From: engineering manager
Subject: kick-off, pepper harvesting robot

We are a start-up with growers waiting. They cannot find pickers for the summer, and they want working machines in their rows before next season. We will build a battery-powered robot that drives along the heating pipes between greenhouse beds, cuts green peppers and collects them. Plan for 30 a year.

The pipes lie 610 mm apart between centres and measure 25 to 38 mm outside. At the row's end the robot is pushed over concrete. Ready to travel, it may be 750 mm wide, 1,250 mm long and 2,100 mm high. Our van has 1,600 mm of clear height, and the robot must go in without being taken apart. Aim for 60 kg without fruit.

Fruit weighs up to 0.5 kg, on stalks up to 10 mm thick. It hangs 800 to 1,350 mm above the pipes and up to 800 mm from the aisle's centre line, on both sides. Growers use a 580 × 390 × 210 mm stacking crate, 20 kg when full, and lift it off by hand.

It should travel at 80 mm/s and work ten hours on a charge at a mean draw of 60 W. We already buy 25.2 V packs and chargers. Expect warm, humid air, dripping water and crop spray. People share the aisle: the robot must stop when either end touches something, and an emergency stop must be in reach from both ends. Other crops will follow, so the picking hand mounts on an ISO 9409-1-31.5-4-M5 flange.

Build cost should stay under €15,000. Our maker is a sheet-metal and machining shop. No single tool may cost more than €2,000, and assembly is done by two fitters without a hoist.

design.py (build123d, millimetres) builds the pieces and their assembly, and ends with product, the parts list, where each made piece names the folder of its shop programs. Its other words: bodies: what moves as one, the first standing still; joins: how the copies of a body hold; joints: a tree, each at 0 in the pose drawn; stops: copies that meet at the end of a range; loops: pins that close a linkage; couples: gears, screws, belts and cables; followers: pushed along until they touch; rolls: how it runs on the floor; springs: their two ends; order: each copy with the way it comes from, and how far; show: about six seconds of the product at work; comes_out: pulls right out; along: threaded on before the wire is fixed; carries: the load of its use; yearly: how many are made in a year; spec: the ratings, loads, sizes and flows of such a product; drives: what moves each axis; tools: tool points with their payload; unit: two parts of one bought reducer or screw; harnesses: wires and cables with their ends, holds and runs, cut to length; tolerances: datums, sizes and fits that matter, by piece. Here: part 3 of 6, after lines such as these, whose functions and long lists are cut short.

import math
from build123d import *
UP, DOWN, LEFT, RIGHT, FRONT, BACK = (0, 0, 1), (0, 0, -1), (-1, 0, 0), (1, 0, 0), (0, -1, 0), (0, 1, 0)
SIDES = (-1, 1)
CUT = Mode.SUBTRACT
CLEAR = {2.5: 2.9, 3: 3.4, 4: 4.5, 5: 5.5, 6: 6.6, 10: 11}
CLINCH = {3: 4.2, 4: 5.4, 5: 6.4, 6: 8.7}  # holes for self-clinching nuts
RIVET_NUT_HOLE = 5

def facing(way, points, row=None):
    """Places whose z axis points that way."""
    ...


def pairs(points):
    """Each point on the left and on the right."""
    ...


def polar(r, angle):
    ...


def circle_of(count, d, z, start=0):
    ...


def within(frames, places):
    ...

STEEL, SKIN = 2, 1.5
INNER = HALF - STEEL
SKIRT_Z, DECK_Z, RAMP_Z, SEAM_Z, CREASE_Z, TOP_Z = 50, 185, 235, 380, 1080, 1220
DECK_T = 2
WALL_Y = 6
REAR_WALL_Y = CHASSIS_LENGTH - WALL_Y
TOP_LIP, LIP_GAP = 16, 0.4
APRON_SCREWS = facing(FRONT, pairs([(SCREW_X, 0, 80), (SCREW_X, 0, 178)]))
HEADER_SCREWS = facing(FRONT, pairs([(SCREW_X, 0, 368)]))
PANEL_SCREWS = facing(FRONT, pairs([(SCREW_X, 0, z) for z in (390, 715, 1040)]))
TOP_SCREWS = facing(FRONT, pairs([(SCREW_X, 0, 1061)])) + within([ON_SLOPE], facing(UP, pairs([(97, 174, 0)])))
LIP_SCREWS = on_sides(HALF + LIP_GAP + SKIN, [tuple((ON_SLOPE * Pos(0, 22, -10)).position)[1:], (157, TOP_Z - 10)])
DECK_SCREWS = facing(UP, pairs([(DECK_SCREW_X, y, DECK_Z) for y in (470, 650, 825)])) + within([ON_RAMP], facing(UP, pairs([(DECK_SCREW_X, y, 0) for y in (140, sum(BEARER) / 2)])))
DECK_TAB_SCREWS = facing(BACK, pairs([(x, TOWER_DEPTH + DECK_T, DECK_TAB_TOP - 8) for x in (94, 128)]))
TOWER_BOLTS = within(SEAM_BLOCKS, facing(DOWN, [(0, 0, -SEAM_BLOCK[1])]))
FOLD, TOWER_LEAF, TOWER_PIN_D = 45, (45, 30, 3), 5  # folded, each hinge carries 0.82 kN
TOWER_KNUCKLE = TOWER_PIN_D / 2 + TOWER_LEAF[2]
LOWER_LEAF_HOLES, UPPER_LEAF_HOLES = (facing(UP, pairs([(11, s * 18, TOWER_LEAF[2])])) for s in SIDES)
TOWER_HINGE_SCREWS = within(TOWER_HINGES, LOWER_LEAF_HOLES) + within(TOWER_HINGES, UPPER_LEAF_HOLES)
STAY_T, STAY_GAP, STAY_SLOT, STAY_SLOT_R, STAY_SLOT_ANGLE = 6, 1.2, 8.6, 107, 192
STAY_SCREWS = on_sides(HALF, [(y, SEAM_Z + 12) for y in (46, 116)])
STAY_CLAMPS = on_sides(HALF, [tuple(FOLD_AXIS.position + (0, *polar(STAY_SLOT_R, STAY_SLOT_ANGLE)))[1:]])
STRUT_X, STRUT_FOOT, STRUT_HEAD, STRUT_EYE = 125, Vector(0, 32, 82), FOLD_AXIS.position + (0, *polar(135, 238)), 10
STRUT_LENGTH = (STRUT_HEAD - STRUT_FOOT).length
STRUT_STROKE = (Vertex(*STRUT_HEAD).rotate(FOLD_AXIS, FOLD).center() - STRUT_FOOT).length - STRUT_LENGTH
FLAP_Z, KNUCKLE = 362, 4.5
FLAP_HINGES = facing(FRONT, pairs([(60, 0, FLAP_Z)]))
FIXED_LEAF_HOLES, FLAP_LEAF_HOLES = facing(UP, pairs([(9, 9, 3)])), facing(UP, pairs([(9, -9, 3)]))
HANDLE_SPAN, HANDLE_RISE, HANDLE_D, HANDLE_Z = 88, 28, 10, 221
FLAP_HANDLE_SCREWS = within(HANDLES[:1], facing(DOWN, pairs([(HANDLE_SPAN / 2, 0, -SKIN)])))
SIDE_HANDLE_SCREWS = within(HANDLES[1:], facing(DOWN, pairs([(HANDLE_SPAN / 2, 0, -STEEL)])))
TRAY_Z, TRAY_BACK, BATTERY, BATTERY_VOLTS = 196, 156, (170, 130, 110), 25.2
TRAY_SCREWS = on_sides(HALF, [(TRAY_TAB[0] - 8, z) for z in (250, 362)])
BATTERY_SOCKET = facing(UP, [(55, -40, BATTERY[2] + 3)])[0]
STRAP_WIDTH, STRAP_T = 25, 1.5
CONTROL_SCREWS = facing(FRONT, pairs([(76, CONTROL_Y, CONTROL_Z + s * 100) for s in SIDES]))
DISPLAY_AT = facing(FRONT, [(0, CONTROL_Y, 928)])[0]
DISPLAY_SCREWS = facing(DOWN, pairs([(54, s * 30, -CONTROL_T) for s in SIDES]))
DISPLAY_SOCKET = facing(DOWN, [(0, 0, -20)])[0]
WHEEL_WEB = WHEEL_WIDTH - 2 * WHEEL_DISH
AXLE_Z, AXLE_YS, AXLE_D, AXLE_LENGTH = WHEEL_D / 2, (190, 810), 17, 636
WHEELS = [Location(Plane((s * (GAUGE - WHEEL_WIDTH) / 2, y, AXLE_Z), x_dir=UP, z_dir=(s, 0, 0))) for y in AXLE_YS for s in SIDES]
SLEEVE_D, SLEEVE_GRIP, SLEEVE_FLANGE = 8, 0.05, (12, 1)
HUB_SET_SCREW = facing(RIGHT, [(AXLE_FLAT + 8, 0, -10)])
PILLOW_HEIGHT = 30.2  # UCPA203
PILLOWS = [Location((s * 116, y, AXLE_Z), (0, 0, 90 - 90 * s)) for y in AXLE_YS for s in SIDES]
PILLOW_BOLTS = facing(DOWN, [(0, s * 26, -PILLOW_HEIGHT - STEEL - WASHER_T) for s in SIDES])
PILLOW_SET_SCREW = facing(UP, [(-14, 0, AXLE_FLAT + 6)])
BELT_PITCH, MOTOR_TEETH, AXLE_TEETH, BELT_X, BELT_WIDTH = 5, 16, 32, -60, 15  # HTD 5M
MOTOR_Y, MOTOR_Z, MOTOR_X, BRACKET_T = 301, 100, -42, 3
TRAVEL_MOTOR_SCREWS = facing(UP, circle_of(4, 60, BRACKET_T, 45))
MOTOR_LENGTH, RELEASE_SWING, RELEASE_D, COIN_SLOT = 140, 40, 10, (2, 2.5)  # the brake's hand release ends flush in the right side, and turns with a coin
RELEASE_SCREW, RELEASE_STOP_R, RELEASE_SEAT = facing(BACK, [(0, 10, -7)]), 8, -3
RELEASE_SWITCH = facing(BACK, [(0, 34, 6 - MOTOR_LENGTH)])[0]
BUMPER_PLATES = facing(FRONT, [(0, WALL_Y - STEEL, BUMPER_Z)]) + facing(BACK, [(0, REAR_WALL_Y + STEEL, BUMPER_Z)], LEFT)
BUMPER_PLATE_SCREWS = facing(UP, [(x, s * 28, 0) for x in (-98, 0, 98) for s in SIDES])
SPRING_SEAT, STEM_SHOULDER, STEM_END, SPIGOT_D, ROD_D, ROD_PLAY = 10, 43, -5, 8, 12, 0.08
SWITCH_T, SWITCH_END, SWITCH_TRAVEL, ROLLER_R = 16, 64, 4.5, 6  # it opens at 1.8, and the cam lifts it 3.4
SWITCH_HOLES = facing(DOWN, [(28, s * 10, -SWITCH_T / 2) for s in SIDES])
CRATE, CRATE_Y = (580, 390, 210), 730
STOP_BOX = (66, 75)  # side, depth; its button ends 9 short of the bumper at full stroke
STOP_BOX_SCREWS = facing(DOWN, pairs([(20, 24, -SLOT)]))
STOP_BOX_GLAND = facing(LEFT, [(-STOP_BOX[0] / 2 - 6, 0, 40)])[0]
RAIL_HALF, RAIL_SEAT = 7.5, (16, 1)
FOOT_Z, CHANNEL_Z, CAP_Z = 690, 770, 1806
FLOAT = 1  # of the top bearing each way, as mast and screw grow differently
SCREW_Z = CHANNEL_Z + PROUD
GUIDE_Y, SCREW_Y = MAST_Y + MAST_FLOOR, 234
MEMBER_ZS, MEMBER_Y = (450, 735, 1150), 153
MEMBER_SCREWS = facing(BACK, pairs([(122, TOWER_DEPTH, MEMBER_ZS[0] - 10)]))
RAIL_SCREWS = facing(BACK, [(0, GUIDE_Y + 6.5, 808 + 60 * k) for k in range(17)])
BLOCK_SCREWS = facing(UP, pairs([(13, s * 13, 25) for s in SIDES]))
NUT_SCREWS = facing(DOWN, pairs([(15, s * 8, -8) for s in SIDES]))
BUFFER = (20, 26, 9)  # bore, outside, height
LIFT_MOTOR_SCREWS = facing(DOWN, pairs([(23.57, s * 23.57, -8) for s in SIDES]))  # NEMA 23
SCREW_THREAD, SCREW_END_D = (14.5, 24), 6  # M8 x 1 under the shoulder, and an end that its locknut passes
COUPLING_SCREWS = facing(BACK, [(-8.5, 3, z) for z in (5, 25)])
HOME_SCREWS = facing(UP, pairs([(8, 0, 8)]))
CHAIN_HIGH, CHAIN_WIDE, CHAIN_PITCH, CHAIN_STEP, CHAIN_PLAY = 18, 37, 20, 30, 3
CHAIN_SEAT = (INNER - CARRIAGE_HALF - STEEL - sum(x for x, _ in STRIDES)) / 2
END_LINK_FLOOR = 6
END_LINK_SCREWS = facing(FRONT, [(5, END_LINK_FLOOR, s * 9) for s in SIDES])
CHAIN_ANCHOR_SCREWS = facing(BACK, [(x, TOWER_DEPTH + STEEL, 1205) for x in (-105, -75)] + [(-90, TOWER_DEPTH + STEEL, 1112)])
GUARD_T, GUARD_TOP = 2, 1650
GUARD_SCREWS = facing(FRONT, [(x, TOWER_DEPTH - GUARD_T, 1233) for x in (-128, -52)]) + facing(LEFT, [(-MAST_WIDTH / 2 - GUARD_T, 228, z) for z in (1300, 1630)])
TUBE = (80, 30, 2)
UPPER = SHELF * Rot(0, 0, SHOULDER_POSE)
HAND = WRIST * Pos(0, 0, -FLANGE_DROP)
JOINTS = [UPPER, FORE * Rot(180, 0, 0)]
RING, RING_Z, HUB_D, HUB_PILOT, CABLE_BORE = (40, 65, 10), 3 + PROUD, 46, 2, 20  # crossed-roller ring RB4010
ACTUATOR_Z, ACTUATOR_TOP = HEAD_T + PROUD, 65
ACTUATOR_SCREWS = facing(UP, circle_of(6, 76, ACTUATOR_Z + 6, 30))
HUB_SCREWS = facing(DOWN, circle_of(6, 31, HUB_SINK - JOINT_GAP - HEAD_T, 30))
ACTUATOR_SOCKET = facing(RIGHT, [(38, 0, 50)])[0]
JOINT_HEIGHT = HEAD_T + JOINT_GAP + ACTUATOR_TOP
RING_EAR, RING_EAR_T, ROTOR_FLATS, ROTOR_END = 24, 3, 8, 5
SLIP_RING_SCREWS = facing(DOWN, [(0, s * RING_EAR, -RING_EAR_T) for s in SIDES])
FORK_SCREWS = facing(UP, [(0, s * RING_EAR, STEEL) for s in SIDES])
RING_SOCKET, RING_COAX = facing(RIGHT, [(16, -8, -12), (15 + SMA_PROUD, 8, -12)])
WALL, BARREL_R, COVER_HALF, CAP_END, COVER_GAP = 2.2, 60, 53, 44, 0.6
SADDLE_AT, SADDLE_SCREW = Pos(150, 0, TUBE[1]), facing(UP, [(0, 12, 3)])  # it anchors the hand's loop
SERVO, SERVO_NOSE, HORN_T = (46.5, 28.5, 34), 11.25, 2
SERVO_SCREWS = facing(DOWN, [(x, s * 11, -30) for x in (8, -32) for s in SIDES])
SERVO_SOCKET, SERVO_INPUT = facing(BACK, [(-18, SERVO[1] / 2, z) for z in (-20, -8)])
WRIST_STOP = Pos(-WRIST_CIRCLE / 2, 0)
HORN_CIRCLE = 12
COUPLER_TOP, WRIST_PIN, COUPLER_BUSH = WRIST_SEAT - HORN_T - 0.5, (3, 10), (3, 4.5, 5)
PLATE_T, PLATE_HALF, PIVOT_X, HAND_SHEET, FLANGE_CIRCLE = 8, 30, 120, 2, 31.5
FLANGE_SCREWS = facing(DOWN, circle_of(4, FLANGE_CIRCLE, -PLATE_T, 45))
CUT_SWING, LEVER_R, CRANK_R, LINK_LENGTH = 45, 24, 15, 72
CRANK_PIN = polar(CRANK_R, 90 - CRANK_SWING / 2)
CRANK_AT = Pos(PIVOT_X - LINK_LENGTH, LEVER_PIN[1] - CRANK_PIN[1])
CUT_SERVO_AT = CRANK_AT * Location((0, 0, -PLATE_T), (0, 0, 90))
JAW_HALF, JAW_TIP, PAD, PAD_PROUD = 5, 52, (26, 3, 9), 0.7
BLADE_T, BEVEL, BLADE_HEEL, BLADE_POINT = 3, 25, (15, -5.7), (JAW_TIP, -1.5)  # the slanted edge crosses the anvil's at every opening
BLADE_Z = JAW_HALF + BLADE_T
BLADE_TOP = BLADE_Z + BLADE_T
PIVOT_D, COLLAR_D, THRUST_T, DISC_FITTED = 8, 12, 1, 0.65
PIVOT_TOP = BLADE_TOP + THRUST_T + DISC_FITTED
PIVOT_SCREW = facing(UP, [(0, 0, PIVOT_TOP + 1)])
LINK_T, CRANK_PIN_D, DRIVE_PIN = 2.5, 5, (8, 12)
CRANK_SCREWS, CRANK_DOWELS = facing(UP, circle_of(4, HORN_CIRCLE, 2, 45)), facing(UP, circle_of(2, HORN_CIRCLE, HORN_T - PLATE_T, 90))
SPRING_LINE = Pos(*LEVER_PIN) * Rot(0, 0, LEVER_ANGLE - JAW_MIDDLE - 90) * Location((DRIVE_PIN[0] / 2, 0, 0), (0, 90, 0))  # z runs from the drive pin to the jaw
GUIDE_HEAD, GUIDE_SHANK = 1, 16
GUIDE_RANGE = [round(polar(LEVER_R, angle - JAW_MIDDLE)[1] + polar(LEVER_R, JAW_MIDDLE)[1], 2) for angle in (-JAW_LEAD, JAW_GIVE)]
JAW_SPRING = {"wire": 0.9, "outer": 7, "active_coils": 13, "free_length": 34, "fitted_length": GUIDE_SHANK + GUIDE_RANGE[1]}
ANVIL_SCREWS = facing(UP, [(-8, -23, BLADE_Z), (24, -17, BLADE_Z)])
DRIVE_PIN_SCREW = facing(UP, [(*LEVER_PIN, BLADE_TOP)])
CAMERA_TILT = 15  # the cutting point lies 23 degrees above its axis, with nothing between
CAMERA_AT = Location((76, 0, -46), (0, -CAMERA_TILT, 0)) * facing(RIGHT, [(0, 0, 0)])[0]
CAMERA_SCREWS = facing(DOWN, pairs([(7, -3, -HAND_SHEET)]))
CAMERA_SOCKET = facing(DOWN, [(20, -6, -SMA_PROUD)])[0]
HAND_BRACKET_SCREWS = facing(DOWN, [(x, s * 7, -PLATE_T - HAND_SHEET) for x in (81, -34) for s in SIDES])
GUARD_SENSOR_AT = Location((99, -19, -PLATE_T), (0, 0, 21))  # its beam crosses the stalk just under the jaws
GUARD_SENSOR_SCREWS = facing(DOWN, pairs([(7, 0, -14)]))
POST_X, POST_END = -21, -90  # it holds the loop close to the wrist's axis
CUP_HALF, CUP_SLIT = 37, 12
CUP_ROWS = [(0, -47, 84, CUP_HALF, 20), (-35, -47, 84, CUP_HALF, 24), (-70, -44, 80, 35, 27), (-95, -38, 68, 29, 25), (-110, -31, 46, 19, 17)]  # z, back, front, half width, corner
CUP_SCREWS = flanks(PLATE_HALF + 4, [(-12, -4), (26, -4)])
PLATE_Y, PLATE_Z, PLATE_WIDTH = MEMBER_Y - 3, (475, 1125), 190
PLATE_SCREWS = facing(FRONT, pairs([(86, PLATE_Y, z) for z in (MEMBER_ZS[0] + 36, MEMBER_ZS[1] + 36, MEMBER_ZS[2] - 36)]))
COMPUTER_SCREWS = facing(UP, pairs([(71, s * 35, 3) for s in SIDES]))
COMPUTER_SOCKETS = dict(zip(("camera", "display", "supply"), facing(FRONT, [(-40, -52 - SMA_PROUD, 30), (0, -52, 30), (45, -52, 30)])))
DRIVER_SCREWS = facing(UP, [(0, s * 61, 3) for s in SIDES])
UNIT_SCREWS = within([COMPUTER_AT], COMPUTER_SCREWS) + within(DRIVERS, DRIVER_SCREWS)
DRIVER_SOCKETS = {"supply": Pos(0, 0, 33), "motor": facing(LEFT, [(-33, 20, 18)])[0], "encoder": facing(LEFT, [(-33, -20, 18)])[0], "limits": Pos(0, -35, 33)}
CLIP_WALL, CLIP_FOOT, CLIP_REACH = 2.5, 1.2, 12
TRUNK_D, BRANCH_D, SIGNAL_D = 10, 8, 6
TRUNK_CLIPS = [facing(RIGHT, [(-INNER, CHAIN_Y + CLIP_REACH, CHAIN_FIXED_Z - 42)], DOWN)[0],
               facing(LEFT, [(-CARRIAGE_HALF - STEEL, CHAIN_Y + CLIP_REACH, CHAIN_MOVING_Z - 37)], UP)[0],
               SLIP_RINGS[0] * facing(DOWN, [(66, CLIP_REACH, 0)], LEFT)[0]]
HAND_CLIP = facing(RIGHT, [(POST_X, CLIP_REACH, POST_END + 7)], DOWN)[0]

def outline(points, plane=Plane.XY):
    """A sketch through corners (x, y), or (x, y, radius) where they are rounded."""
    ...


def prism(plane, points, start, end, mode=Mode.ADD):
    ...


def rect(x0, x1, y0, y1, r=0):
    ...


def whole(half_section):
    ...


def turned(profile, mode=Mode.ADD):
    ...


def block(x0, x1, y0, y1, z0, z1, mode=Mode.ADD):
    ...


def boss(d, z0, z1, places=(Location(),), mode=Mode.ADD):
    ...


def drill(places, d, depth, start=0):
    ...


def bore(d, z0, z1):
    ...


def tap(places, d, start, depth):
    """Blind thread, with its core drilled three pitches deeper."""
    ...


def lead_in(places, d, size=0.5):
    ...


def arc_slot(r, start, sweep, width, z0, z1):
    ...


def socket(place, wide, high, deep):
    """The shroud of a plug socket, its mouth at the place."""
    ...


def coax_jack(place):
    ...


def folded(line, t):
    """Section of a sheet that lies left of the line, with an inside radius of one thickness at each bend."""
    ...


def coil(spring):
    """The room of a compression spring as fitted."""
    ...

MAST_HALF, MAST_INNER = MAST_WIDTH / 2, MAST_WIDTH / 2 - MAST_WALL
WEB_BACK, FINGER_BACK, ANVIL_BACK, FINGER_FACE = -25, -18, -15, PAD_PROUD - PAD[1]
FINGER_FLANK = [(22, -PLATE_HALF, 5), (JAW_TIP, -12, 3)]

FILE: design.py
def make_hand_plate():
    """It ends in the fixed finger, and in a web that carries the pivot."""
    pivot = Plane.XY.shift_origin((PIVOT_X, 0, 0))
    rim = [*FINGER_FLANK, (JAW_TIP, FINGER_FACE)]
    with BuildPart() as part:
        back = -42 - PIVOT_X
        prism(pivot, [(back, -PLATE_HALF, 15), *rim, (14, FINGER_FACE, 7), (14, PLATE_HALF, 12), (back, PLATE_HALF, 15)], -PLATE_T, 0)
        prism(pivot, [(FINGER_BACK, -PLATE_HALF), *rim, (FINGER_BACK, FINGER_FACE)], 0, JAW_HALF)
        prism(pivot, [(WEB_BACK, 40), (WEB_BACK, -13, 7), (11, -13, 8), (18, FINGER_FACE), (60, FINGER_FACE), (60, 40)], -JAW_HALF, JAW_HALF, CUT)
        boss(19.94, 0, 2)  # pilot, ISO 9409-1-31.5-4-M5
        drill(FLANGE_SCREWS, CLEAR[5], PLATE_T)
        drill([*facing(UP, circle_of(1, FLANGE_CIRCLE, 0)), WRIST_STOP], 5, PLATE_T)
        drill([CRANK_AT], 22, PLATE_T)
        lead_in([CRANK_AT], 22, 0.3)
        drill([Pos(PIVOT_X, 0)], PIVOT_D, PLATE_T)
        drill(within([CUT_SERVO_AT], SERVO_SCREWS), 2.5, 39)
        drill(within([Pos(PIVOT_X, 0)], ANVIL_SCREWS), 4, 17)
        drill(HAND_BRACKET_SCREWS, 3, 11)
        drill(within([GUARD_SENSOR_AT], GUARD_SENSOR_SCREWS), 3, 28)
        tap(CUP_SCREWS, 3, 4, 11)
    return part.part


def make_cutter_crank():
    low, r = HORN_T - PLATE_T, CRANK_R + 4.5
    with BuildPart() as part:
        turned([(0, low), (9.5, low), (9.97, low + 0.5), (9.97, 0.5), (r - 0.3, 0.5), (r, 0.8), (r, JAW_HALF - 0.3), (r - 0.3, JAW_HALF), (0, JAW_HALF)])
        drill(CRANK_SCREWS, CLEAR[2.5], PLATE_T)
        drill(CRANK_SCREWS, 5, 0, -JAW_HALF)
        drill(CRANK_DOWELS, 2, 0, low - JAW_HALF)
        drill([Pos(*CRANK_PIN, JAW_HALF)], 4, JAW_HALF)
    return part.part


def make_cutter_link():
    with BuildPart() as part:
        with BuildSketch():
            SlotCenterToCenter(LINK_LENGTH, DRIVE_PIN[0] + 5)
            for s, hole in zip(SIDES, (CRANK_PIN_D, DRIVE_PIN[0])):
                with Locations((s * LINK_LENGTH / 2, 0)):
                    Circle(hole / 2, mode=CUT)
        extrude(amount=LINK_T)
    return part.part


def make_pivot_pin():
    spigot, journal, low = PIVOT_D / 2 + 0.02, PIVOT_D / 2 - 0.02, 0.2 - PLATE_T
    with BuildPart() as part:
        turned([(0, low), (spigot - 0.3, low), (spigot, low + 0.3), (spigot, -JAW_HALF), (COLLAR_D / 2, -JAW_HALF), (COLLAR_D / 2, JAW_HALF - 0.3), (COLLAR_D / 2 - 0.3, JAW_HALF),
                (journal, JAW_HALF), (journal, PIVOT_TOP - 0.2), (journal - 0.2, PIVOT_TOP), (0, PIVOT_TOP)])
        tap(PIVOT_SCREW, 4, 1, 12)
    return part.part


def make_drive_pin():
    r, long = DRIVE_PIN[0] / 2 - 0.025, DRIVE_PIN[1]
    with BuildPart() as part:
        turned([(0, -long), (r - 0.5, -long), (r, 0.5 - long), (r, -0.2), (r - 0.2, 0), (0, 0)])
        tap([Location()], 4, 0, 8.2)
    return part.part


def make_anvil(stock=0):
    with BuildPart() as part:
        edge = [(ANVIL_BACK, -PLATE_HALF, 2), *FINGER_FLANK, (JAW_TIP, 0), (13, 0, 1), (13, 13, 11), (ANVIL_BACK, 13, 13)]
        prism(Plane.XY, edge, JAW_HALF - stock, BLADE_Z + stock)
        bore(PIVOT_D - 2 * stock, 0, BLADE_TOP)
        drill(ANVIL_SCREWS, CLEAR[4], 4, -1)
    return part.part


def make_blade(stock=0):
    heel, tip = Vector(*BLADE_HEEL, BLADE_Z), Vector(*BLADE_POINT, BLADE_Z)
    root = heel - (tip - heel) / 8
    with BuildPart() as part:
        edge = [(root.X, root.Y, 1.5), BLADE_POINT, (JAW_TIP, 8, 3), (16.5, 14, 5), (16.5, 29.5, 6), (2.5, 29.5, 6), (-15, 4, 12), (-8, -12.5, 10), (6, -12.5, 8)]
        prism(Plane.XY, edge, BLADE_Z - stock, BLADE_TOP + stock)
        bore(PIVOT_D - 2 * stock, 0, PIVOT_TOP)
        drill(DRIVE_PIN_SCREW, 4.2, 4, -1)
        if not stock:
            across = Plane(heel, x_dir=UP, z_dir=tip - heel)
            prism(across, [(0, 0), (BLADE_T, -BLADE_T / math.tan(math.radians(BEVEL))), (BLADE_T, 0)], 0, JAW_TIP, CUT)
    return part.part


def make_moving_jaw():  # it gives 20 degrees, for a stalk of 13
    half, face, seat, pocket = JAW_HALF - 0.3, PAD[1] + PAD_PROUD, GUIDE_HEAD + JAW_SPRING["fitted_length"], 6
    rest = GUIDE_RANGE[0] - DRIVE_PIN[0]  # here the drive pin picks the jaw up to open it
    with BuildPart() as part:
        boss(22, -half, half)
        prism(Plane.XY, [(-10, face), (JAW_TIP, face), (JAW_TIP, 10, 3), (-2, 36.5, 6)], -half, half)
        window = [(rest, -5.6, 2), (9.5, -5.6), (13, -4), (seat - pocket, -4), (seat - pocket, 4), (13, 4), (9, 4.8), (rest, 4.8, 2)]
        prism(Plane(SPRING_LINE * Rot(0, -90, 0)), window, -JAW_HALF, JAW_HALF, CUT)
        boss(JAW_SPRING["outer"] + 0.4, seat - pocket, seat, [SPRING_LINE], CUT)
        bore(COLLAR_D + 0.3, -JAW_HALF, JAW_HALF)
    return part.part


def make_jaw_spring():
    return coil(JAW_SPRING)


def make_jaw_pad():
    with BuildPart() as part:
        Box(*PAD)
    return part.part


def make_camera_bracket():
    middle, lean = CAMERA_AT.position, math.tan(math.radians(CAMERA_TILT))
    low, knee = ((middle.X + (middle.Z - z) * lean, z) for z in (middle.Z - 10, -PLATE_T))
    with BuildPart() as part:
        back = HAND_SHEET / math.cos(math.radians(CAMERA_TILT))
        prism(Plane.XZ, folded([(87, -PLATE_T), (knee[0] - back, knee[1]), (low[0] - back, low[1])], HAND_SHEET), -13, 13)
        drill(HAND_BRACKET_SCREWS[:2] + within([CAMERA_AT], CAMERA_SCREWS), CLEAR[3], 3)
    return part.part


def make_cable_post():
    with BuildPart() as part:
        prism(Plane.XZ, folded([(POST_X, POST_END), (POST_X, -PLATE_T), (-40, -PLATE_T)], HAND_SHEET), -CLIP_REACH - 7, CLIP_REACH + 7)
        drill(HAND_BRACKET_SCREWS[2:], CLEAR[3], 3)
        drill([HAND_CLIP], CLINCH[4], 3)
    return part.part


def make_hand_cup():
    cable = POST_X + CLIP_WALL + SIGNAL_D / 2
    with BuildPart() as part:
        for wall, mode in ((0, Mode.ADD), (WALL, CUT)):
            loft([outline(rect(back + wall, front - wall, wall - half, half - wall, r - wall), Plane.XY.offset(max(z, CUP_ROWS[-1][0] + wall))) for z, back, front, half, r in CUP_ROWS], mode=mode)
        block(68, 100, -40, 40, -64, 1, CUT)
        for s in SIDES:
            block(-20, 34, s * PLATE_HALF, s * (CUP_HALF - 1), -9, 0)
        drill(CUP_SCREWS, CLEAR[3], 5)
        drill(CUP_SCREWS, 6.2, 0, -5)
        drill(facing(DOWN, [(cable, 0, CUP_ROWS[-1][0])]), 22, 4)
        block(cable, 100, -CUP_SLIT / 2, CUP_SLIT / 2, CUP_ROWS[-1][0], -60, CUT)  # the cup goes on and off round the wired cable
    return part.part

# ================================================================ standard parts
def hexagon(across):
    return [polar(across / math.sqrt(3), 60 * k) for k in range(6)]


def make_screw(standard, d, length):
    tip = [(0, -length), (0.38 * d, -length), (d / 2, 0.12 * d - length)]
    with BuildPart() as part:
        if standard == "ISO4762":
            r, top, key = {2.5: 2.25, 3: 2.75, 4: 3.5, 5: 4.25, 6: 5}[d], d, {2.5: 2, 3: 2.5}.get(d, d - 1)
            turned(tip + [(d / 2, 0), (r, 0), (r, 0.9 * d), (r - 0.08 * d, d), (0, d)])
        elif standard == "ISO7380":
            r, top, key = {3: 2.85, 4: 3.8, 5: 4.75, 6: 5.25, 10: 8.75}[d], 0.55 * d, 0.6 * d
            turned(tip + [(d / 2, 0), (r, 0), (r, 0.15 * top), (0.9 * r, 0.4 * top), (0.42 * r, top), (0, top)])
        elif standard == "ISO10642":
            top, key = 0, 0.6 * d
            turned(tip + [(d / 2, -0.62 * d), (1.12 * d, 0), (0, 0)])
        else:
            top, key = 0, d / 2
            turned(tip + [(d / 2, 0), (0, 0)])
        prism(Plane.XY, hexagon(key), top - 0.4 * d, top, CUT)
    return part.part


def make_ring(inside, outside, z0, z1):
    with BuildPart() as part:
        turned(rect(inside / 2, outside / 2, z0, z1))
    return part.part


def make_nut(d, across, high):
    with BuildPart() as part:
        prism(Plane.XY, hexagon(across), 0, high)
        bore(d, 0, high)
    return part.part


def make_clinch_nut(d):
    body, high = {3: (6.3, 1.5), 4: (7.9, 2), 5: (8.7, 2), 6: (11, 4)}[d]
    with BuildPart() as part:
        boss(body, 0, high)
        boss(CLINCH[d], -0.9, 0)
        bore(d, -1, high)
    return part.part


def make_wheel_sleeve():
    with BuildPart() as part:
        boss(SLEEVE_D, -WHEEL_WEB, 0)
        boss(SLEEVE_FLANGE[0], 0, SLEEVE_FLANGE[1])
        bore(5.3, -WHEEL_WEB, SLEEVE_FLANGE[1])
    return part.part


def make_dowel(d, length):
    with BuildPart() as part:
        boss(d, 0, length)
        chamfer(part.edges().filter_by(GeomType.CIRCLE), d / 10)
    return part.part


def make_lock_nut():
    with BuildPart() as part:
        add(make_nut(4, 7, 3.2))
        turned([(2, 3.2), (3.3, 3.2), (2.8, 5), (2, 5)])
    return part.part


def make_rivet_nut():
    """As set in a link's tube."""
    r, wall = RIVET_NUT_HOLE / 2, TUBE[2]
    with BuildPart() as part:
        turned([(1.5, -9), (r, -9), (r, -wall - 1), (r + 0.7, -wall - 1), (r + 0.7, -wall), (r, -wall), (r, -0.5), (r + 0.5, 0), (1.9, 0), (1.9, -3), (1.5, -3)])
    return part.part


def make_grommet(hole, inside):
    r = hole / 2
    with BuildPart() as part:
        turned([(inside / 2, -5, 0.8), (r - 0.5, -5), (r + 1, -STEEL), (r, -STEEL), (r, 0), (r + 3, 0), (r + 3, 3, 1), (inside / 2, 3, 1)])
    return part.part


def make_e_clip():
    with BuildPart() as part:
        turned(rect(3, 6, 0, 0.7))
        prism(Plane.XY, [(0, -2.6), (2, -2.6), (7, -4), (7, 4), (2, 2.6), (0, 2.6)], 0, 0.7, CUT)
    return part.part


def make_slot_nut():
    with BuildPart() as part:
        prism(Plane.YZ, whole([(2.8, -0.8), (2.8, -2), (5.2, -2), (5.2, -3), (3, -5.2)]), -5, 5)
        bore(4, -6, 0)
    return part.part


def make_stay_nut():
    """Its neck runs in the stay's slot."""
    with BuildPart() as part:
        block(-6.5, 6.5, -6.5, 6.5, 0, 5)
        block(-3.85, 3.85, -6.5, 6.5, -2, 0)
        bore(5, -2, 5)
    return part.part


def make_disc_spring():
    with BuildPart() as part:
        turned([(4.1, 0.5), (8, 0), (8, 0.4), (4.1, 0.9)])
    return part.part


def make_shoulder_screw():
    with BuildPart() as part:
        turned([(0, -4), (1.6, -4), (2, -3.6), (2, 0), (CRANK_PIN_D / 2 - 0.02, 0), (CRANK_PIN_D / 2 - 0.02, 3), (4.5, 3), (4.5, 5), (4, 5.5), (0, 5.5)])
        prism(Plane.XY, hexagon(2.5), 3.5, 5.5, CUT)
    return part.part


def make_spring_guide():
    with BuildPart() as part:
        turned([(0, 0), (3.75, 0), (3.75, GUIDE_HEAD), (2, GUIDE_HEAD), (2, GUIDE_HEAD + GUIDE_SHANK), (0, GUIDE_HEAD + GUIDE_SHANK)])
    return part.part


def make_tie_mount():
    with BuildPart() as part:
        prism(Plane.XY, rect(-9.5, 9.5, -9.5, 9.5, 2), 0, 1.5)
        block(-5, 5, -3, 3, 1.5, 5)
        block(-2.5, 2.5, -3, 3, 1.5, 3.5, CUT)
    return part.part


def make_tie_saddle():
    with BuildPart() as part:
        prism(Plane.XY, rect(-7, 7, -6, 17, 2), 0, 3)
        block(-7, 7, -4, 4, 3, 5)
        block(-2.5, 2.5, -6, 6, 1.5, 3.5, CUT)
        drill(SADDLE_SCREW, CLEAR[3], 3)
    return part.part


def make_cable_clip(d):
    loop = facing(RIGHT, [(0, -CLIP_REACH, CLIP_WALL + d / 2)])
    with BuildPart() as part:
        boss(d + 2 * CLIP_WALL - 0.2, -5.5, 5.5, loop)
        prism(Plane.XY, [(-4.5, -CLIP_REACH), (4.5, -CLIP_REACH), (4.5, 4.5, 4), (-4.5, 4.5, 4)], 0, CLIP_FOOT)
        boss(d, -6, 6, loop, CUT)
        bore(CLEAR[4], 0, CLIP_FOOT)
    return part.part


def make_lift_buffer():
    inside, outside, high = BUFFER
    with BuildPart() as part:
        turned(rect(inside / 2, outside / 2, STEEL, STEEL + high))
        block(-2, 2, 0, outside, 0, STEEL + high, CUT)  # water runs out here
    return part.part


def make_tube_plug():
    with BuildPart() as part:
        turned([(0, -10), (11.5, -10), (12.4, -8), (12.4, 0), (14, 0), (14, 3, 1.5), (0, 3)])
    return part.part


# ================================================================ bought units
def make_handle():
    half = HANDLE_SPAN / 2
    with BuildPart() as part:
        with BuildLine(Plane.XZ):
            FilletPolyline((-half, 0), (-half, HANDLE_RISE), (half, HANDLE_RISE), (half, 0), radius=15)
        with BuildSketch():
            with Locations((-half, 0)):
                Circle(HANDLE_D / 2)
        sweep()
        drill(facing(DOWN, pairs([(half, 0, 0)])), 4, 10)
    return part.part


def hinge_leaf(way, knuckles, holes):
    axis = facing(RIGHT, [(0, 0, KNUCKLE)])
    block(-16, 16, way * (KNUCKLE + 0.3), way * 13, 0, 3)
    for x0, x1 in knuckles:
        boss(2 * KNUCKLE - 0.4, x0, x1, axis)
        block(x0, x1, way * 1.2, way * 6, 0, 3)
    drill(holes, CLEAR[3], 3)
    return axis


def make_fixed_leaf():
    with BuildPart() as part:
        boss(4, -16, 16, hinge_leaf(1, ((-16, -8), (8, 16)), FIXED_LEAF_HOLES))
    return part.part


def make_flap_leaf():
    with BuildPart() as part:
        boss(4.06, -16, 16, hinge_leaf(-1, ((-7.9, 7.9),), FLAP_LEAF_HOLES), CUT)
    return part.part


def tower_leaf(way, knuckles, holes):
    (wide, high, t), axis = TOWER_LEAF, facing(RIGHT, [(0, 0, TOWER_KNUCKLE)])
    root = way * (TOWER_KNUCKLE + 0.3)
    prism(Plane.XY, [(-wide / 2, root), (wide / 2, root), (wide / 2, way * high, 2), (-wide / 2, way * high, 2)], 0, t)
    for x0, x1 in knuckles:
        boss(2 * TOWER_KNUCKLE - 0.2, x0, x1, axis)
        block(x0, x1, way * 1.5, root, 0, t)
    drill(holes, CLEAR[5], t)
    lead_in(holes, CLEAR[5], 2.85)
    return axis


def make_lower_tower_leaf():
    half = TOWER_LEAF[0] / 2
    with BuildPart() as part:
        boss(TOWER_PIN_D, -half, half, tower_leaf(-1, ((-half, -11.2), (11.2, half)), LOWER_LEAF_HOLES))
    return part.part


def make_upper_tower_leaf():
    with BuildPart() as part:
        boss(TOWER_PIN_D + 0.06, -11, 11, tower_leaf(1, ((-11, 11),), UPPER_LEAF_HOLES), CUT)
    return part.part


STRUT_NECK, STRUT_SPARE = 150, 6  # the piston stays this far from either end


def strut_eye(z):
    axis = facing(RIGHT, [(0, 0, z)])
    boss(16, -STRUT_EYE / 2, STRUT_EYE / 2, axis)
    boss(8.1, -STRUT_EYE, STRUT_EYE, axis, CUT)


def make_strut_tube():
    bottom = STRUT_NECK - STRUT_STROKE - 2 * STRUT_SPARE - 10
    with BuildPart() as part:
        turned([(0, 5), (4.5, 5), (4.5, 22), (11, 22, 2), (11, STRUT_NECK + 10, 2), (4.03, STRUT_NECK + 10), (4.03, STRUT_NECK), (9.53, STRUT_NECK), (9.53, bottom), (0, bottom)])
        strut_eye(0)
    return part.part


def make_strut_rod():
    piston = STRUT_NECK - STRUT_STROKE - STRUT_SPARE
    with BuildPart() as part:
        boss(19, piston - 10, piston)
        boss(8, piston, STRUT_LENGTH - 5)
        strut_eye(STRUT_LENGTH)
    return part.part


def make_pillow_block():
    axis = facing(RIGHT, [(0, 0, 0)])
    with BuildPart() as part:
        boss(60, -10, 10, axis)
        block(-19, 19, -38, 38, -PILLOW_HEIGHT, -19)
        block(-10, 10, -35, 35, -19, 0)
        boss(29.1, -20, 20, axis, CUT)
        boss(34.1, -4.05, 4.05, axis, CUT)
        drill(PILLOW_BOLTS, 10, 19)
    return part.part


def make_pillow_insert():
    axis = facing(RIGHT, [(0, 0, 0)])
    with BuildPart() as part:
        boss(29, -18.3, 12.7, axis)
        boss(34, -4, 4, axis)
        boss(AXLE_D, -20, 20, axis, CUT)
        drill(PILLOW_SET_SCREW, 5, 9, -2)
    return part.part


def pulley_radius(teeth):
    return teeth * BELT_PITCH / (2 * math.pi) - 0.57


def make_pulley(teeth, shaft, set_screw):
    r = pulley_radius(teeth)
    with BuildPart() as part:
        boss(2 * r, -8.5, 8.5)
        drill(facing(UP, circle_of(teeth, 2 * r - 1, 8.5)), 3.05, 17)
        boss(2 * r + 5, -10, -8.5)
        boss(2 * r + 5, 8.5, 10)
        boss(shaft + 13, 10, 22)
        bore(shaft, -10, 22)
        drill(set_screw, 5, 9, -3)
    return part.part


def make_belt():
    with BuildPart() as part:
        for more, mode in ((1.8, Mode.ADD), (0, CUT)):
            big, small = pulley_radius(AXLE_TEETH) + more, pulley_radius(MOTOR_TEETH) + more
            span = math.hypot(MOTOR_Y - AXLE_YS[0], MOTOR_Z - AXLE_Z)
            x, y = polar(1, math.degrees(math.acos((big - small) / span)))
            with BuildSketch(Plane.YZ):
                with BuildLine():
                    ThreePointArc((big * x, big * y), (-big, 0), (big * x, -big * y))
                    ThreePointArc((span + small * x, small * y), (span + small, 0), (span + small * x, -small * y))
                    for s in SIDES:
                        Line((big * x, s * big * y), (span + small * x, s * small * y))
                make_face()
            extrude(amount=BELT_WIDTH / 2, both=True, mode=mode)
    return part.part


def make_travel_motor():
    with BuildPart() as part:
        prism(Plane.XY, rect(-30, 30, -30, 30, 5), -44, 0)
        boss(58, -100, -44)
        boss(52, -MOTOR_LENGTH, -100)
        bore(8.06, -MOTOR_LENGTH, 8 - MOTOR_LENGTH)
        bore(14.1, 4.95 - MOTOR_LENGTH, 8.05 - MOTOR_LENGTH)
        boss(3, -MOTOR_LENGTH - 2, -MOTOR_LENGTH, [Pos(-RELEASE_STOP_R, 0)])
        prism(Plane(RELEASE_SWITCH), rect(-10, 10, -4, 4, 1), -12, 0)
        boss(24, 0, 2.5)
        bore(10.06, -30, 3)
        bore(16.1, -20.05, -9.95)
        drill(TRAVEL_MOTOR_SCREWS, 5, 15)
    return part.part


def make_travel_shaft():
    with BuildPart() as part:
        boss(9.98, -29, 40)
        boss(16, -20, -10)
        block(4.5, 6, -5, 5, 15, 40, CUT)
    return part.part


def make_release_hub():
    with BuildPart() as part:
        turned([(0, -11), (11, -11), (11, -0.1), (4, -0.1), (4, 5), (7, 5), (7, 8), (0, 8)])
        block(-6, 6, 10, 12, -11, 0, CUT)
        bore(RELEASE_D + 0.1, -11, RELEASE_SEAT)
        arc_slot(RELEASE_STOP_R, 180 - RELEASE_SWING, RELEASE_SWING, 3.06, -2.3, 0)
        drill(RELEASE_SCREW, CLEAR[3], 10)
    return part.part


def make_bumper_bush():
    with BuildPart() as part:
        boss(14, 1, SPRING_SEAT)
        boss(20, SPRING_SEAT - 1, SPRING_SEAT)
        bore(ROD_D, 0, SPRING_SEAT)
    return part.part


def make_limit_switch():
    axis = facing(RIGHT, [(0, 0, 0)])
    with BuildPart() as part:
        prism(Plane.XY, rect(22, SWITCH_END, -15, 15, 2), -SWITCH_T / 2, SWITCH_T / 2)
        boss(14, 12, 22, axis)
        boss(9.06, 12, 24, axis, CUT)
        boss(11.06, 24, 26 + SWITCH_TRAVEL, axis, CUT)
        drill(SWITCH_HOLES, 4.2, SWITCH_T)
    return part.part


def make_switch_plunger():
    axis = facing(RIGHT, [(0, 0, 0)])
    with BuildPart() as part:
        boss(9, -2, 24, axis)
        boss(11, 24, 26, axis)
        boss(2 * ROLLER_R, -2, 2, facing(BACK, [(0, 0, 0)]))
    return part.part


def make_panel_unit(d, head, thread, behind):
    """A switch, lamp or sensor for a round hole: its head's profile, its threaded neck and its body."""
    with BuildPart() as part:
        turned([(0, -behind), (d / 2 - 1, -behind), (d / 2 - 1, -thread), (d / 2, -thread), (d / 2, 0), *head, (0, head[-1][1])])
    return part.part


BUTTON_HEAD = [(7.5, 0), (7.5, 1.5), (5, 2), (5, 3.5)]
LAMP_HEAD = [(7.5, 0), (7.5, 1.5), (6, 2), (6, 6, 3)]
MUSHROOM = [(14.5, 0), (14.5, 7), (11, 7), (11, 14), (20, 14), (20, 24, 5), (8, 26)]


def make_key_switch():
    with BuildPart() as part:
        add(make_panel_unit(16, [(10, 0), (10, 2), (8, 4)], 12, 30))
        prism(Plane.YZ, rect(-9, 9, 3, 22, 4), -1, 1)
    return part.part


def make_stop_box():
    half, deep = STOP_BOX[0] / 2, STOP_BOX[1]
    with BuildPart() as part:
        prism(Plane.XY, rect(-half, half, -half, half, 5), deep - 12, deep)
        fillet(part.edges().group_by(Axis.Z)[-1], 2)
        prism(Plane.XY, rect(1 - half, half - 1, 1 - half, half - 1, 4), 0, deep - 12)
        prism(Plane.XY, rect(-half, half, -half, half, 5), 0, deep - 13)
        prism(Plane.XY, rect(3 - half, half - 3, 3 - half, half - 3, 3), 15, deep - 4, CUT)
        bore(22, deep - 4, deep)
        drill(STOP_BOX_SCREWS, 5, 33)
        boss(22, -6, -3, [STOP_BOX_GLAND])
        boss(10, -3, 0, [STOP_BOX_GLAND])
    return part.part


def make_display():
    with BuildPart() as part:
        prism(Plane.XY, rect(-59.5, 59.5, -40, 40, 4), 0, 7)
        block(-45, 45, -34, 34, 6, 7, CUT)
        block(-48, 48, -34, 34, -20, 0)
        drill(DISPLAY_SCREWS, 3, 7.5)
        socket(DISPLAY_SOCKET, 12, 6.5, 6.5)
    return part.part


def make_display_glass():
    with BuildPart() as part:
        block(-45, 45, -34, 34, 6, 6.8)
    return part.part


def make_battery():
    w, d, h = BATTERY
    with BuildPart() as part:
        prism(Plane.XY, rect(-w / 2, w / 2, -d / 2, d / 2, 8), 0, h)
        fillet(part.edges().group_by(Axis.Z)[-1], 3)
        socket(BATTERY_SOCKET, 15.5, 8.2, 8)
        contacts = [BATTERY_SOCKET * Pos(s * 3.6, 0) for s in SIDES]
        boss(5.6, -8.5, -1, contacts)  # XT60, female: no live metal stands out
        drill(contacts, 3.5, 8)
        prism(Plane(BATTERY_SOCKET), rect(-44, -18, -6, 6, 2), -4, 5)  # the capped holder of the pack's fuse
    return part.part


def make_battery_strap():
    half, t = BATTERY[0] / 2, STRAP_T
    with BuildPart() as part:
        prism(Plane.XZ, rect(-half - t, half + t, -STEEL - t, BATTERY[2] + t, 2), -STRAP_WIDTH / 2, STRAP_WIDTH / 2)
        block(-half, half, -20, 20, -STEEL, BATTERY[2], CUT)
        block(-40, -5, -16, 16, BATTERY[2] + 1, BATTERY[2] + 9)
    return part.part


def make_computer():
    with BuildPart() as part:
        block(-65, 65, -52, 52, 0, 55)
        block(-77, 77, -45, 45, 0, 3)
        with Locations((0, 0, 55)), GridLocations(10, 1, 12, 1):
            Box(6, 104, 20, mode=CUT)
        drill(COMPUTER_SCREWS, CLEAR[4], 3)
        coax_jack(COMPUTER_SOCKETS["camera"])
        socket(COMPUTER_SOCKETS["display"], 12, 4.5, 12)
        socket(COMPUTER_SOCKETS["supply"], 12.3, 5.7, 5)
    return part.part


def make_driver():
    with BuildPart() as part:
        block(-32, 32, -55, 55, 0, 30)
        block(-32, 32, -67, 67, 0, 3)
        drill(DRIVER_SCREWS, CLEAR[4], 3)
        socket(DRIVER_SOCKETS["supply"], 6.9, 6.9, 6)
        socket(DRIVER_SOCKETS["motor"], 9.9, 6.9, 6)
        socket(DRIVER_SOCKETS["encoder"], 12.3, 5.7, 5)
        socket(DRIVER_SOCKETS["limits"], 5.8, 4.5, 4.5)
    return part.part


def make_crate():
    length, width, height = CRATE
    x, y = length / 2, width / 2
    ring = lambda inset, z, r: outline(rect(inset - x, x - inset, inset - y, y - inset, r), Plane.XY.offset(z))
    with BuildPart() as part:
        loft([ring(20, 0, 12), ring(17, height, 12)])
        extrude(ring(0, height - 6, 24), amount=6, dir=UP)
        extrude(ring(3, height - 32, 22), amount=3, dir=UP)
        for plane, half, foot, ribs in ((Plane.YZ, y, 19, (-255, -165, -155, 155, 165, 255)), (Plane.XZ, x, 8, (-160, -70, 70, 160))):
            for at in ribs:
                prism(plane, [(foot - half, 2), (half - foot, 2), (half - 4, height - 30), (half - 4, height - 3), (4 - half, height - 3), (4 - half, height - 30)], at - 1.5, at + 1.5)
        loft([ring(22.5, 3, 10), ring(19.5, height, 10)], mode=CUT)
    return part.part


def make_guide_rail():
    with BuildPart() as part:
        block(-RAIL_HALF, RAIL_HALF, GUIDE_Y, GUIDE_Y + 12.5, CHANNEL_Z + 8, CAP_Z - 8)
        for s in SIDES:
            block(s * 6, s * 8, GUIDE_Y + 6, GUIDE_Y + 9, CHANNEL_Z, CAP_Z, CUT)
        drill(RAIL_SCREWS, CLEAR[4], 7)
        drill(RAIL_SCREWS, 7.5, 0, -7)
    return part.part


def make_guide_block():
    with BuildPart() as part:
        block(-17, 17, -28.5, 28.5, -19.5, 0)
        block(-7.53, 7.53, -29, 29, -20, -11.47, CUT)
        for s in SIDES:
            block(s * 6.03, s * 8, -28.5, 28.5, -17.97, -15.03)
        drill(BLOCK_SCREWS, 4, 32)
    return part.part


def make_ball_screw():
    with BuildPart() as part:
        boss(12, SCREW_Z, CAP_Z + FLOAT)
        boss(8, SCREW_Z - SCREW_THREAD[1], CAP_Z + 9)
        boss(SCREW_END_D, FOOT_Z + 26, SCREW_Z)
    return part.part


def make_ball_nut():
    with BuildPart() as part:
        boss(24, 0, 30)
        prism(Plane.XY, rect(-21, 21, -15, 15, 5), -8, 0)
        bore(12.06, -8, 30)
        drill(NUT_SCREWS, CLEAR[4], 8)
    return part.part


def make_coupling():
    with BuildPart() as part:
        turned([(4, 0), (12.5, 0), (12.5, 10), (11, 10), (11, 20), (12.5, 20), (12.5, 30), (SCREW_END_D / 2, 30), (SCREW_END_D / 2, 15), (4, 15)])
        for z in (0, 20):
            block(-13, 0, -0.5, 0.5, z, z + 10, CUT)
        drill(COUPLING_SCREWS, 6, 0, -10)
        boss(5.5, 0, 3, COUPLING_SCREWS)
        for head in COUPLING_SCREWS:
            prism(Plane(head), hexagon(2.5), 1, 3, CUT)
    return part.part


def make_lift_motor():
    body = [(c * x - s * y, s * x + c * y) for c, s in ((1, 0), (0, 1), (-1, 0), (0, -1)) for x, y in ((28, -12), (28, 12))]
    with BuildPart() as part:
        prism(Plane.XY, rect(-28.5, 28.5, -28.5, 28.5, 3), -8, 0)
        prism(Plane.XY, body, -88, -8)
        boss(52, -90, -88)
        prism(Plane.XY, body, -125, -90)
        boss(38.1, 0, 1.6)
        bore(8.06, -72, 2)
        bore(28.6, -66.05, -15.95)
        drill(LIFT_MOTOR_SCREWS, CLEAR[4], 8)
    return part.part


def make_lift_rotor():
    with BuildPart() as part:
        boss(8, -71, 21)
        boss(28, -66, -16)
    return part.part


def make_home_switch():
    with BuildPart() as part:
        prism(Plane.XY, rect(-16, 16, -7.5, 7.5, 1), 0, 10)
        drill(HOME_SCREWS, CLEAR[3], 8)
        drill(HOME_SCREWS, 6.2, 0, -2)
    return part.part


def make_chain_link(end=False):
    r, half, eye = CHAIN_HIGH / 2, CHAIN_WIDE / 2, [Pos(CHAIN_PITCH, 0)]
    with BuildPart() as part:
        for s in SIDES:
            boss(CHAIN_HIGH, s * (half - 4), s * (half - 2.1))
            block(0, CHAIN_PITCH - r - 0.2, -r, r, s * (half - 4), s * (half - 2.1))
            boss(5.9, s * (half - 3), s * (half - 0.3))
            block(r + 0.2, CHAIN_PITCH - r - 0.2, -r, r, s * (half - 3), s * half)
            block(r + 0.2, CHAIN_PITCH, -r, r, s * (half - 2), s * half)
            boss(CHAIN_HIGH, s * (half - 2), s * half, eye)
            if not end:
                block(2, 10, s * (r - 2), s * r, 3 - half, half - 3)
        boss(6, -half, half, eye, CUT)
        if end:
            block(0, 10.5, END_LINK_FLOOR, CHAIN_SEAT, 3 - half, half - 3)
            drill(END_LINK_SCREWS, CLEAR[3], 5)
            lead_in(END_LINK_SCREWS, CLEAR[3], 1.66)
    return part.part


ACTUATOR_BACK_HOLES = within([Pos(0, 0, ACTUATOR_TOP)], FORK_SCREWS)


def make_actuator_case():
    with BuildPart() as part:
        z, flange, top = RING_Z + RING[2], ACTUATOR_Z, ACTUATOR_TOP
        turned([(28.5, z), (32.47, z), (32.47, flange), (43, flange), (43, flange + 6), (33, flange + 6), (33, top - 2), (31, top), (12.05, top), (12.05, 26.05), (23.55, 26.05), (23.55, flange), (28.5, flange)])
        drill(ACTUATOR_SCREWS, CLEAR[4], 6)
        drill(ACTUATOR_BACK_HOLES, 3, 10)
        socket(ACTUATOR_SOCKET, 12.9, 6.9, 6)
    return part.part


def make_actuator_output():
    with BuildPart() as part:
        z, r = RING_Z + RING[2], CABLE_BORE / 2
        turned([(r, z), (23.5, z), (23.5, 26), (12, 26), (12, ACTUATOR_TOP - 1), (r, ACTUATOR_TOP - 1, 1.5)])
        drill(HUB_SCREWS, 4, 43)
    return part.part


def make_slip_ring():
    with BuildPart() as part:
        prism(Plane.XY, rect(-15, 15, -17, 17, 3), -22, 0)
        prism(Plane.XY, rect(-6, 6, -RING_EAR - 5, RING_EAR + 5, 4), -RING_EAR_T, 0)
        boss(CABLE_BORE - 2, 0, JOINT_HEIGHT - 1)
        bore(10.06, JOINT_HEIGHT - 30, JOINT_HEIGHT)
        bore(14.1, JOINT_HEIGHT - 30.05, JOINT_HEIGHT - 9.95)
        drill(SLIP_RING_SCREWS, CLEAR[3], RING_EAR_T)
        socket(RING_SOCKET, 9.9, 6.9, 6)
        coax_jack(RING_COAX)
    return part.part


def make_slip_rotor():
    with BuildPart() as part:
        turned([(0, -30), (7, -30), (7, -10), (5, -10), (5, ROTOR_END), (0, ROTOR_END)])
        for s in SIDES:
            block(-6, 6, s * ROTOR_FLATS / 2, s * 6, -0.8, ROTOR_END, CUT)
    return part.part


def make_v_ring(shaft, section, width):
    """It stretches onto its shaft, and its lip presses on the face at z = 0."""
    r, back = shaft / 2 - 0.3, -width
    with BuildPart() as part:
        turned([(r, back), (r + section, back), (r + section, 0.5 * back), (r + 0.4 * section, 0.4 * back), (r + section, -0.3), (r + section, 0.3), (r + 0.8 * section, 0.3), (r, 0.22 * back)])
    return part.part


def make_servo_case():
    length, width, height = SERVO
    with BuildPart() as part:
        prism(Plane.XY, rect(SERVO_NOSE - length, SERVO_NOSE, -width / 2, width / 2, 2), -height, 0)
        bore(17.06, -5, 0)
        bore(19.1, -5.05, -2.95)
        drill(SERVO_SCREWS, CLEAR[2.5], 30)
        drill(SERVO_SCREWS, 4.9, 0, -5)
        socket(SERVO_SOCKET, 9.8, 5, 4.5)
        socket(SERVO_INPUT, 5, 4.2, 3)
    return part.part


HORN_HOLES = facing(UP, circle_of(4, HORN_CIRCLE, HORN_T, 45))


def make_servo_horn():
    with BuildPart() as part:
        turned([(0, -5), (9.5, -5), (9.5, -3), (8.5, -3), (8.5, 0.2), (9.75, 0.2), (9.75, HORN_T), (0, HORN_T)])
        drill(HORN_HOLES, 2.5, 6)
        drill(facing(UP, circle_of(2, HORN_CIRCLE, HORN_T)), 2, 4)
        drill(facing(UP, circle_of(2, HORN_CIRCLE, HORN_T, 90)), WRIST_PIN[0], 4.5)
    return part.part


def make_camera():
    with BuildPart() as part:
        prism(Plane.XY, rect(-35, 35, -13, 13, 4), 0, 24)
        drill(facing(UP, [(x, 0, 24) for x in (-22, 0, 22)]), 11, 1.5)
        drill(CAMERA_SCREWS, 3, 8)
        coax_jack(CAMERA_SOCKET)
    return part.part


def make_guard_sensor():
    with BuildPart() as part:
        block(-13, 13, -5.5, 5.5, -14, 0)
        drill(GUARD_SENSOR_SCREWS, CLEAR[3], 14)
        drill(facing(RIGHT, [(13, 0, -7)]), 7, 0.5)
    return part.part


# ================================================================ where the copies stand
def behind(places, depth):
    """The same places on the far side of a sheet, facing the other way."""
    return within(places, [Location((0, 0, -depth), (180, 0, 0))])


def side_wall(place):
    return "Tower shell-1" if place.position.Z > SEAM_Z else "Left chassis side-1" if place.position.X < 0 else "Right chassis side-1"


# self-clinching M4 nuts: sheet, place
SHEET_NUTS = [
    *((side_wall(p), p) for p in behind(APRON_SCREWS + HEADER_SCREWS + PANEL_SCREWS + TOP_SCREWS, SKIN + STEEL)),
    *((side_wall(p), p) for p in behind(DECK_SCREWS[:-2], DECK_T + STEEL) + behind(CHAIN_ANCHOR_SCREWS + DECK_TAB_SCREWS, 2 * STEEL) + behind(LIP_SCREWS, SKIN + LIP_GAP + STEEL)),
    *(("Battery tray-1", p) for p in behind(TRAY_SCREWS, 2 * STEEL)),
    *(("Chassis floor-1", p) for p in behind(within(BUMPER_PLATES, BUMPER_PLATE_SCREWS), 2 * STEEL)),
    *(("Cross member-1", p) for p in behind(MEMBER_SCREWS, 2 * STEEL)),
    *(("Deck bearer-1", p) for p in behind(DECK_SCREWS[-2:], DECK_T + STEEL)),
    *((f"Cross member-{k // 2 + 1}", p) for k, p in enumerate(behind(PLATE_SCREWS, MEMBER_Y - PLATE_Y + STEEL))),
    *(("Chain anchor-1", p) for p in behind(GUARD_SCREWS[:2], GUARD_T + STEEL)),
    *(("Electronics plate-1", p) for p in behind(UNIT_SCREWS, MEMBER_Y - PLATE_Y + 3)),
]
HINGE_NUTS = behind(TOWER_HINGE_SCREWS, TOWER_LEAF[2] + STEEL)
CLIP_NUTS = behind([*TRUNK_CLIPS[:2], HAND * HAND_CLIP], STEEL)
STAY_WASHERS = behind(STAY_SCREWS + STAY_CLAMPS, STEEL)
STAY_NUTS = [Location(Plane(p.position, x_dir=(0, *polar(1, STAY_SLOT_ANGLE)), z_dir=p.z_axis.direction)) for p in behind(STAY_CLAMPS, STEEL + STAY_GAP + STAY_T)]

# tie mounts: x along the cable, z off the wall; body, what they are stuck to, place
MOUNTS = {
    "left high": ("tower", "Tower shell-1", facing(RIGHT, [(-INNER, 110, 960)], UP)[0]),
    "left middle": ("tower", "Tower shell-1", facing(RIGHT, [(-INNER, 65, 790)], UP)[0]),
    "left waist": ("tower", "Tower shell-1", facing(RIGHT, [(-INNER, 35, 640)], UP)[0]),
    "left low": ("tower", "Tower shell-1", facing(RIGHT, [(-INNER, 100, 470)], (0, 1, -1))[0]),
    "left foot": ("chassis", "Battery tray-1", facing(FRONT, [(-100, TRAY_BACK - STEEL, 300)], UP)[0]),
    "left centre": ("chassis", "Left chassis side-1", facing(RIGHT, [(-INNER, 520, 155)])[0]),
    "left rear": ("chassis", "Left chassis side-1", facing(RIGHT, [(-INNER, 780, 155)])[0]),
    "front wall": ("chassis", "Chassis floor-1", facing(BACK, [(-45, WALL_Y + STEEL, 156)])[0]),
    "rear wall": ("chassis", "Chassis floor-1", facing(FRONT, [(-45, REAR_WALL_Y - STEEL, 160)])[0]),
    "battery high": ("tower", "Tower shell-1", facing(LEFT, [(INNER, 50, 740)], UP)[0]),
    "battery middle": ("tower", "Tower shell-1", facing(LEFT, [(INNER, 50, 610)], UP)[0]),
    "battery low": ("tower", "Electronics plate-1", facing(FRONT, [(60, PLATE_Y, 490)], UP)[0]),
    "battery foot": ("chassis", "Battery tray-1", facing(FRONT, [(10, TRAY_BACK - STEEL, 350)], (1, 0, 1))[0]),
    "drive high": ("tower", "Tower shell-1", facing(LEFT, [(INNER, 115, 530)], UP)[0]),
    "drive middle": ("tower", "Tower shell-1", facing(LEFT, [(INNER, 120, 480)], UP)[0]),
    "drive low": ("chassis", "Battery tray-1", facing(FRONT, [(98, TRAY_BACK - STEEL, 300)], UP)[0]),
    "release high": ("tower", "Tower shell-1", facing(LEFT, [(INNER, 115, 690)], UP)[0]),
    "beacon high": ("tower", "Tower shell-1", facing(LEFT, [(INNER, 125, 1130)], UP)[0]),
    "beacon low": ("tower", "Tower shell-1", facing(LEFT, [(INNER, 110, 960)], UP)[0]),
    "lift": ("tower", "Tower shell-1", facing(RIGHT, [(-INNER, 105, 530)])[0]),
    "home": ("tower", "Tower shell-1", facing(RIGHT, [(-INNER, 125, 790)], UP)[0]),
    "mast": ("tower", "Mast foot-1", facing(LEFT, [(-MAST_HALF, SCREW_Y, FOOT_Z + 20)], UP)[0]),
    "upper root": ("upper arm", "Upper arm tube-1", UPPER * Pos(130, 0, TUBE[1])),
    "upper end": ("upper arm", "Upper arm tube-1", UPPER * Pos(290, 0, TUBE[1])),
    "forearm": ("forearm", "Forearm tube-1", JOINTS[1] * Pos(130, 29, TUBE[1])),
}

CAP, BUTTON, SUNK, SET = "ISO4762", "ISO7380", "ISO10642", "ISO4026"
SCREWS = {  # those in running gear, bumpers, lift, arm frame and hand are set with thread lock, and so is the bearing locknut
    "Apron screw": (BUTTON, 4, 8, APRON_SCREWS),

    "Header screw": (BUTTON, 4, 8, HEADER_SCREWS),
    "Panel screw": (BUTTON, 4, 8, PANEL_SCREWS),
    "Top screw": (BUTTON, 4, 8, TOP_SCREWS),
    "Lip screw": (BUTTON, 4, 8, LIP_SCREWS),
    "Tray screw": (BUTTON, 4, 8, TRAY_SCREWS),
    "Deck screw": (BUTTON, 4, 8, DECK_SCREWS),
    "Deck tab screw": (BUTTON, 4, 8, DECK_TAB_SCREWS),
    "Member screw": (BUTTON, 4, 8, MEMBER_SCREWS),
    "Control plate screw": (BUTTON, 4, 8, CONTROL_SCREWS),
    "Display screw": (BUTTON, 3, 6, within([DISPLAY_AT], DISPLAY_SCREWS)),
    "Tower bolt": (CAP, 6, 40, TOWER_BOLTS),
    "Tower hinge screw": (SUNK, 5, 10, TOWER_HINGE_SCREWS),
    "Stay screw": (BUTTON, 5, 8, STAY_SCREWS),
    "Stay clamp screw": (BUTTON, 5, 12, STAY_CLAMPS),
    "Fixed leaf screw": (BUTTON, 3, 8, within(FLAP_HINGES, FIXED_LEAF_HOLES)),
    "Flap leaf screw": (BUTTON, 3, 8, within(FLAP_HINGES, FLAP_LEAF_HOLES)),
    "Flap handle screw": (BUTTON, 4, 10, FLAP_HANDLE_SCREWS),
    "Side handle screw": (BUTTON, 4, 10, SIDE_HANDLE_SCREWS),
    "Pillow bolt": (BUTTON, 10, 16, within(PILLOWS, PILLOW_BOLTS)),
    "Insert set screw": (SET, 5, 6, within(PILLOWS, PILLOW_SET_SCREW)),
    "Hub set screw": (SET, 6, 8, within(WHEELS, HUB_SET_SCREW)),
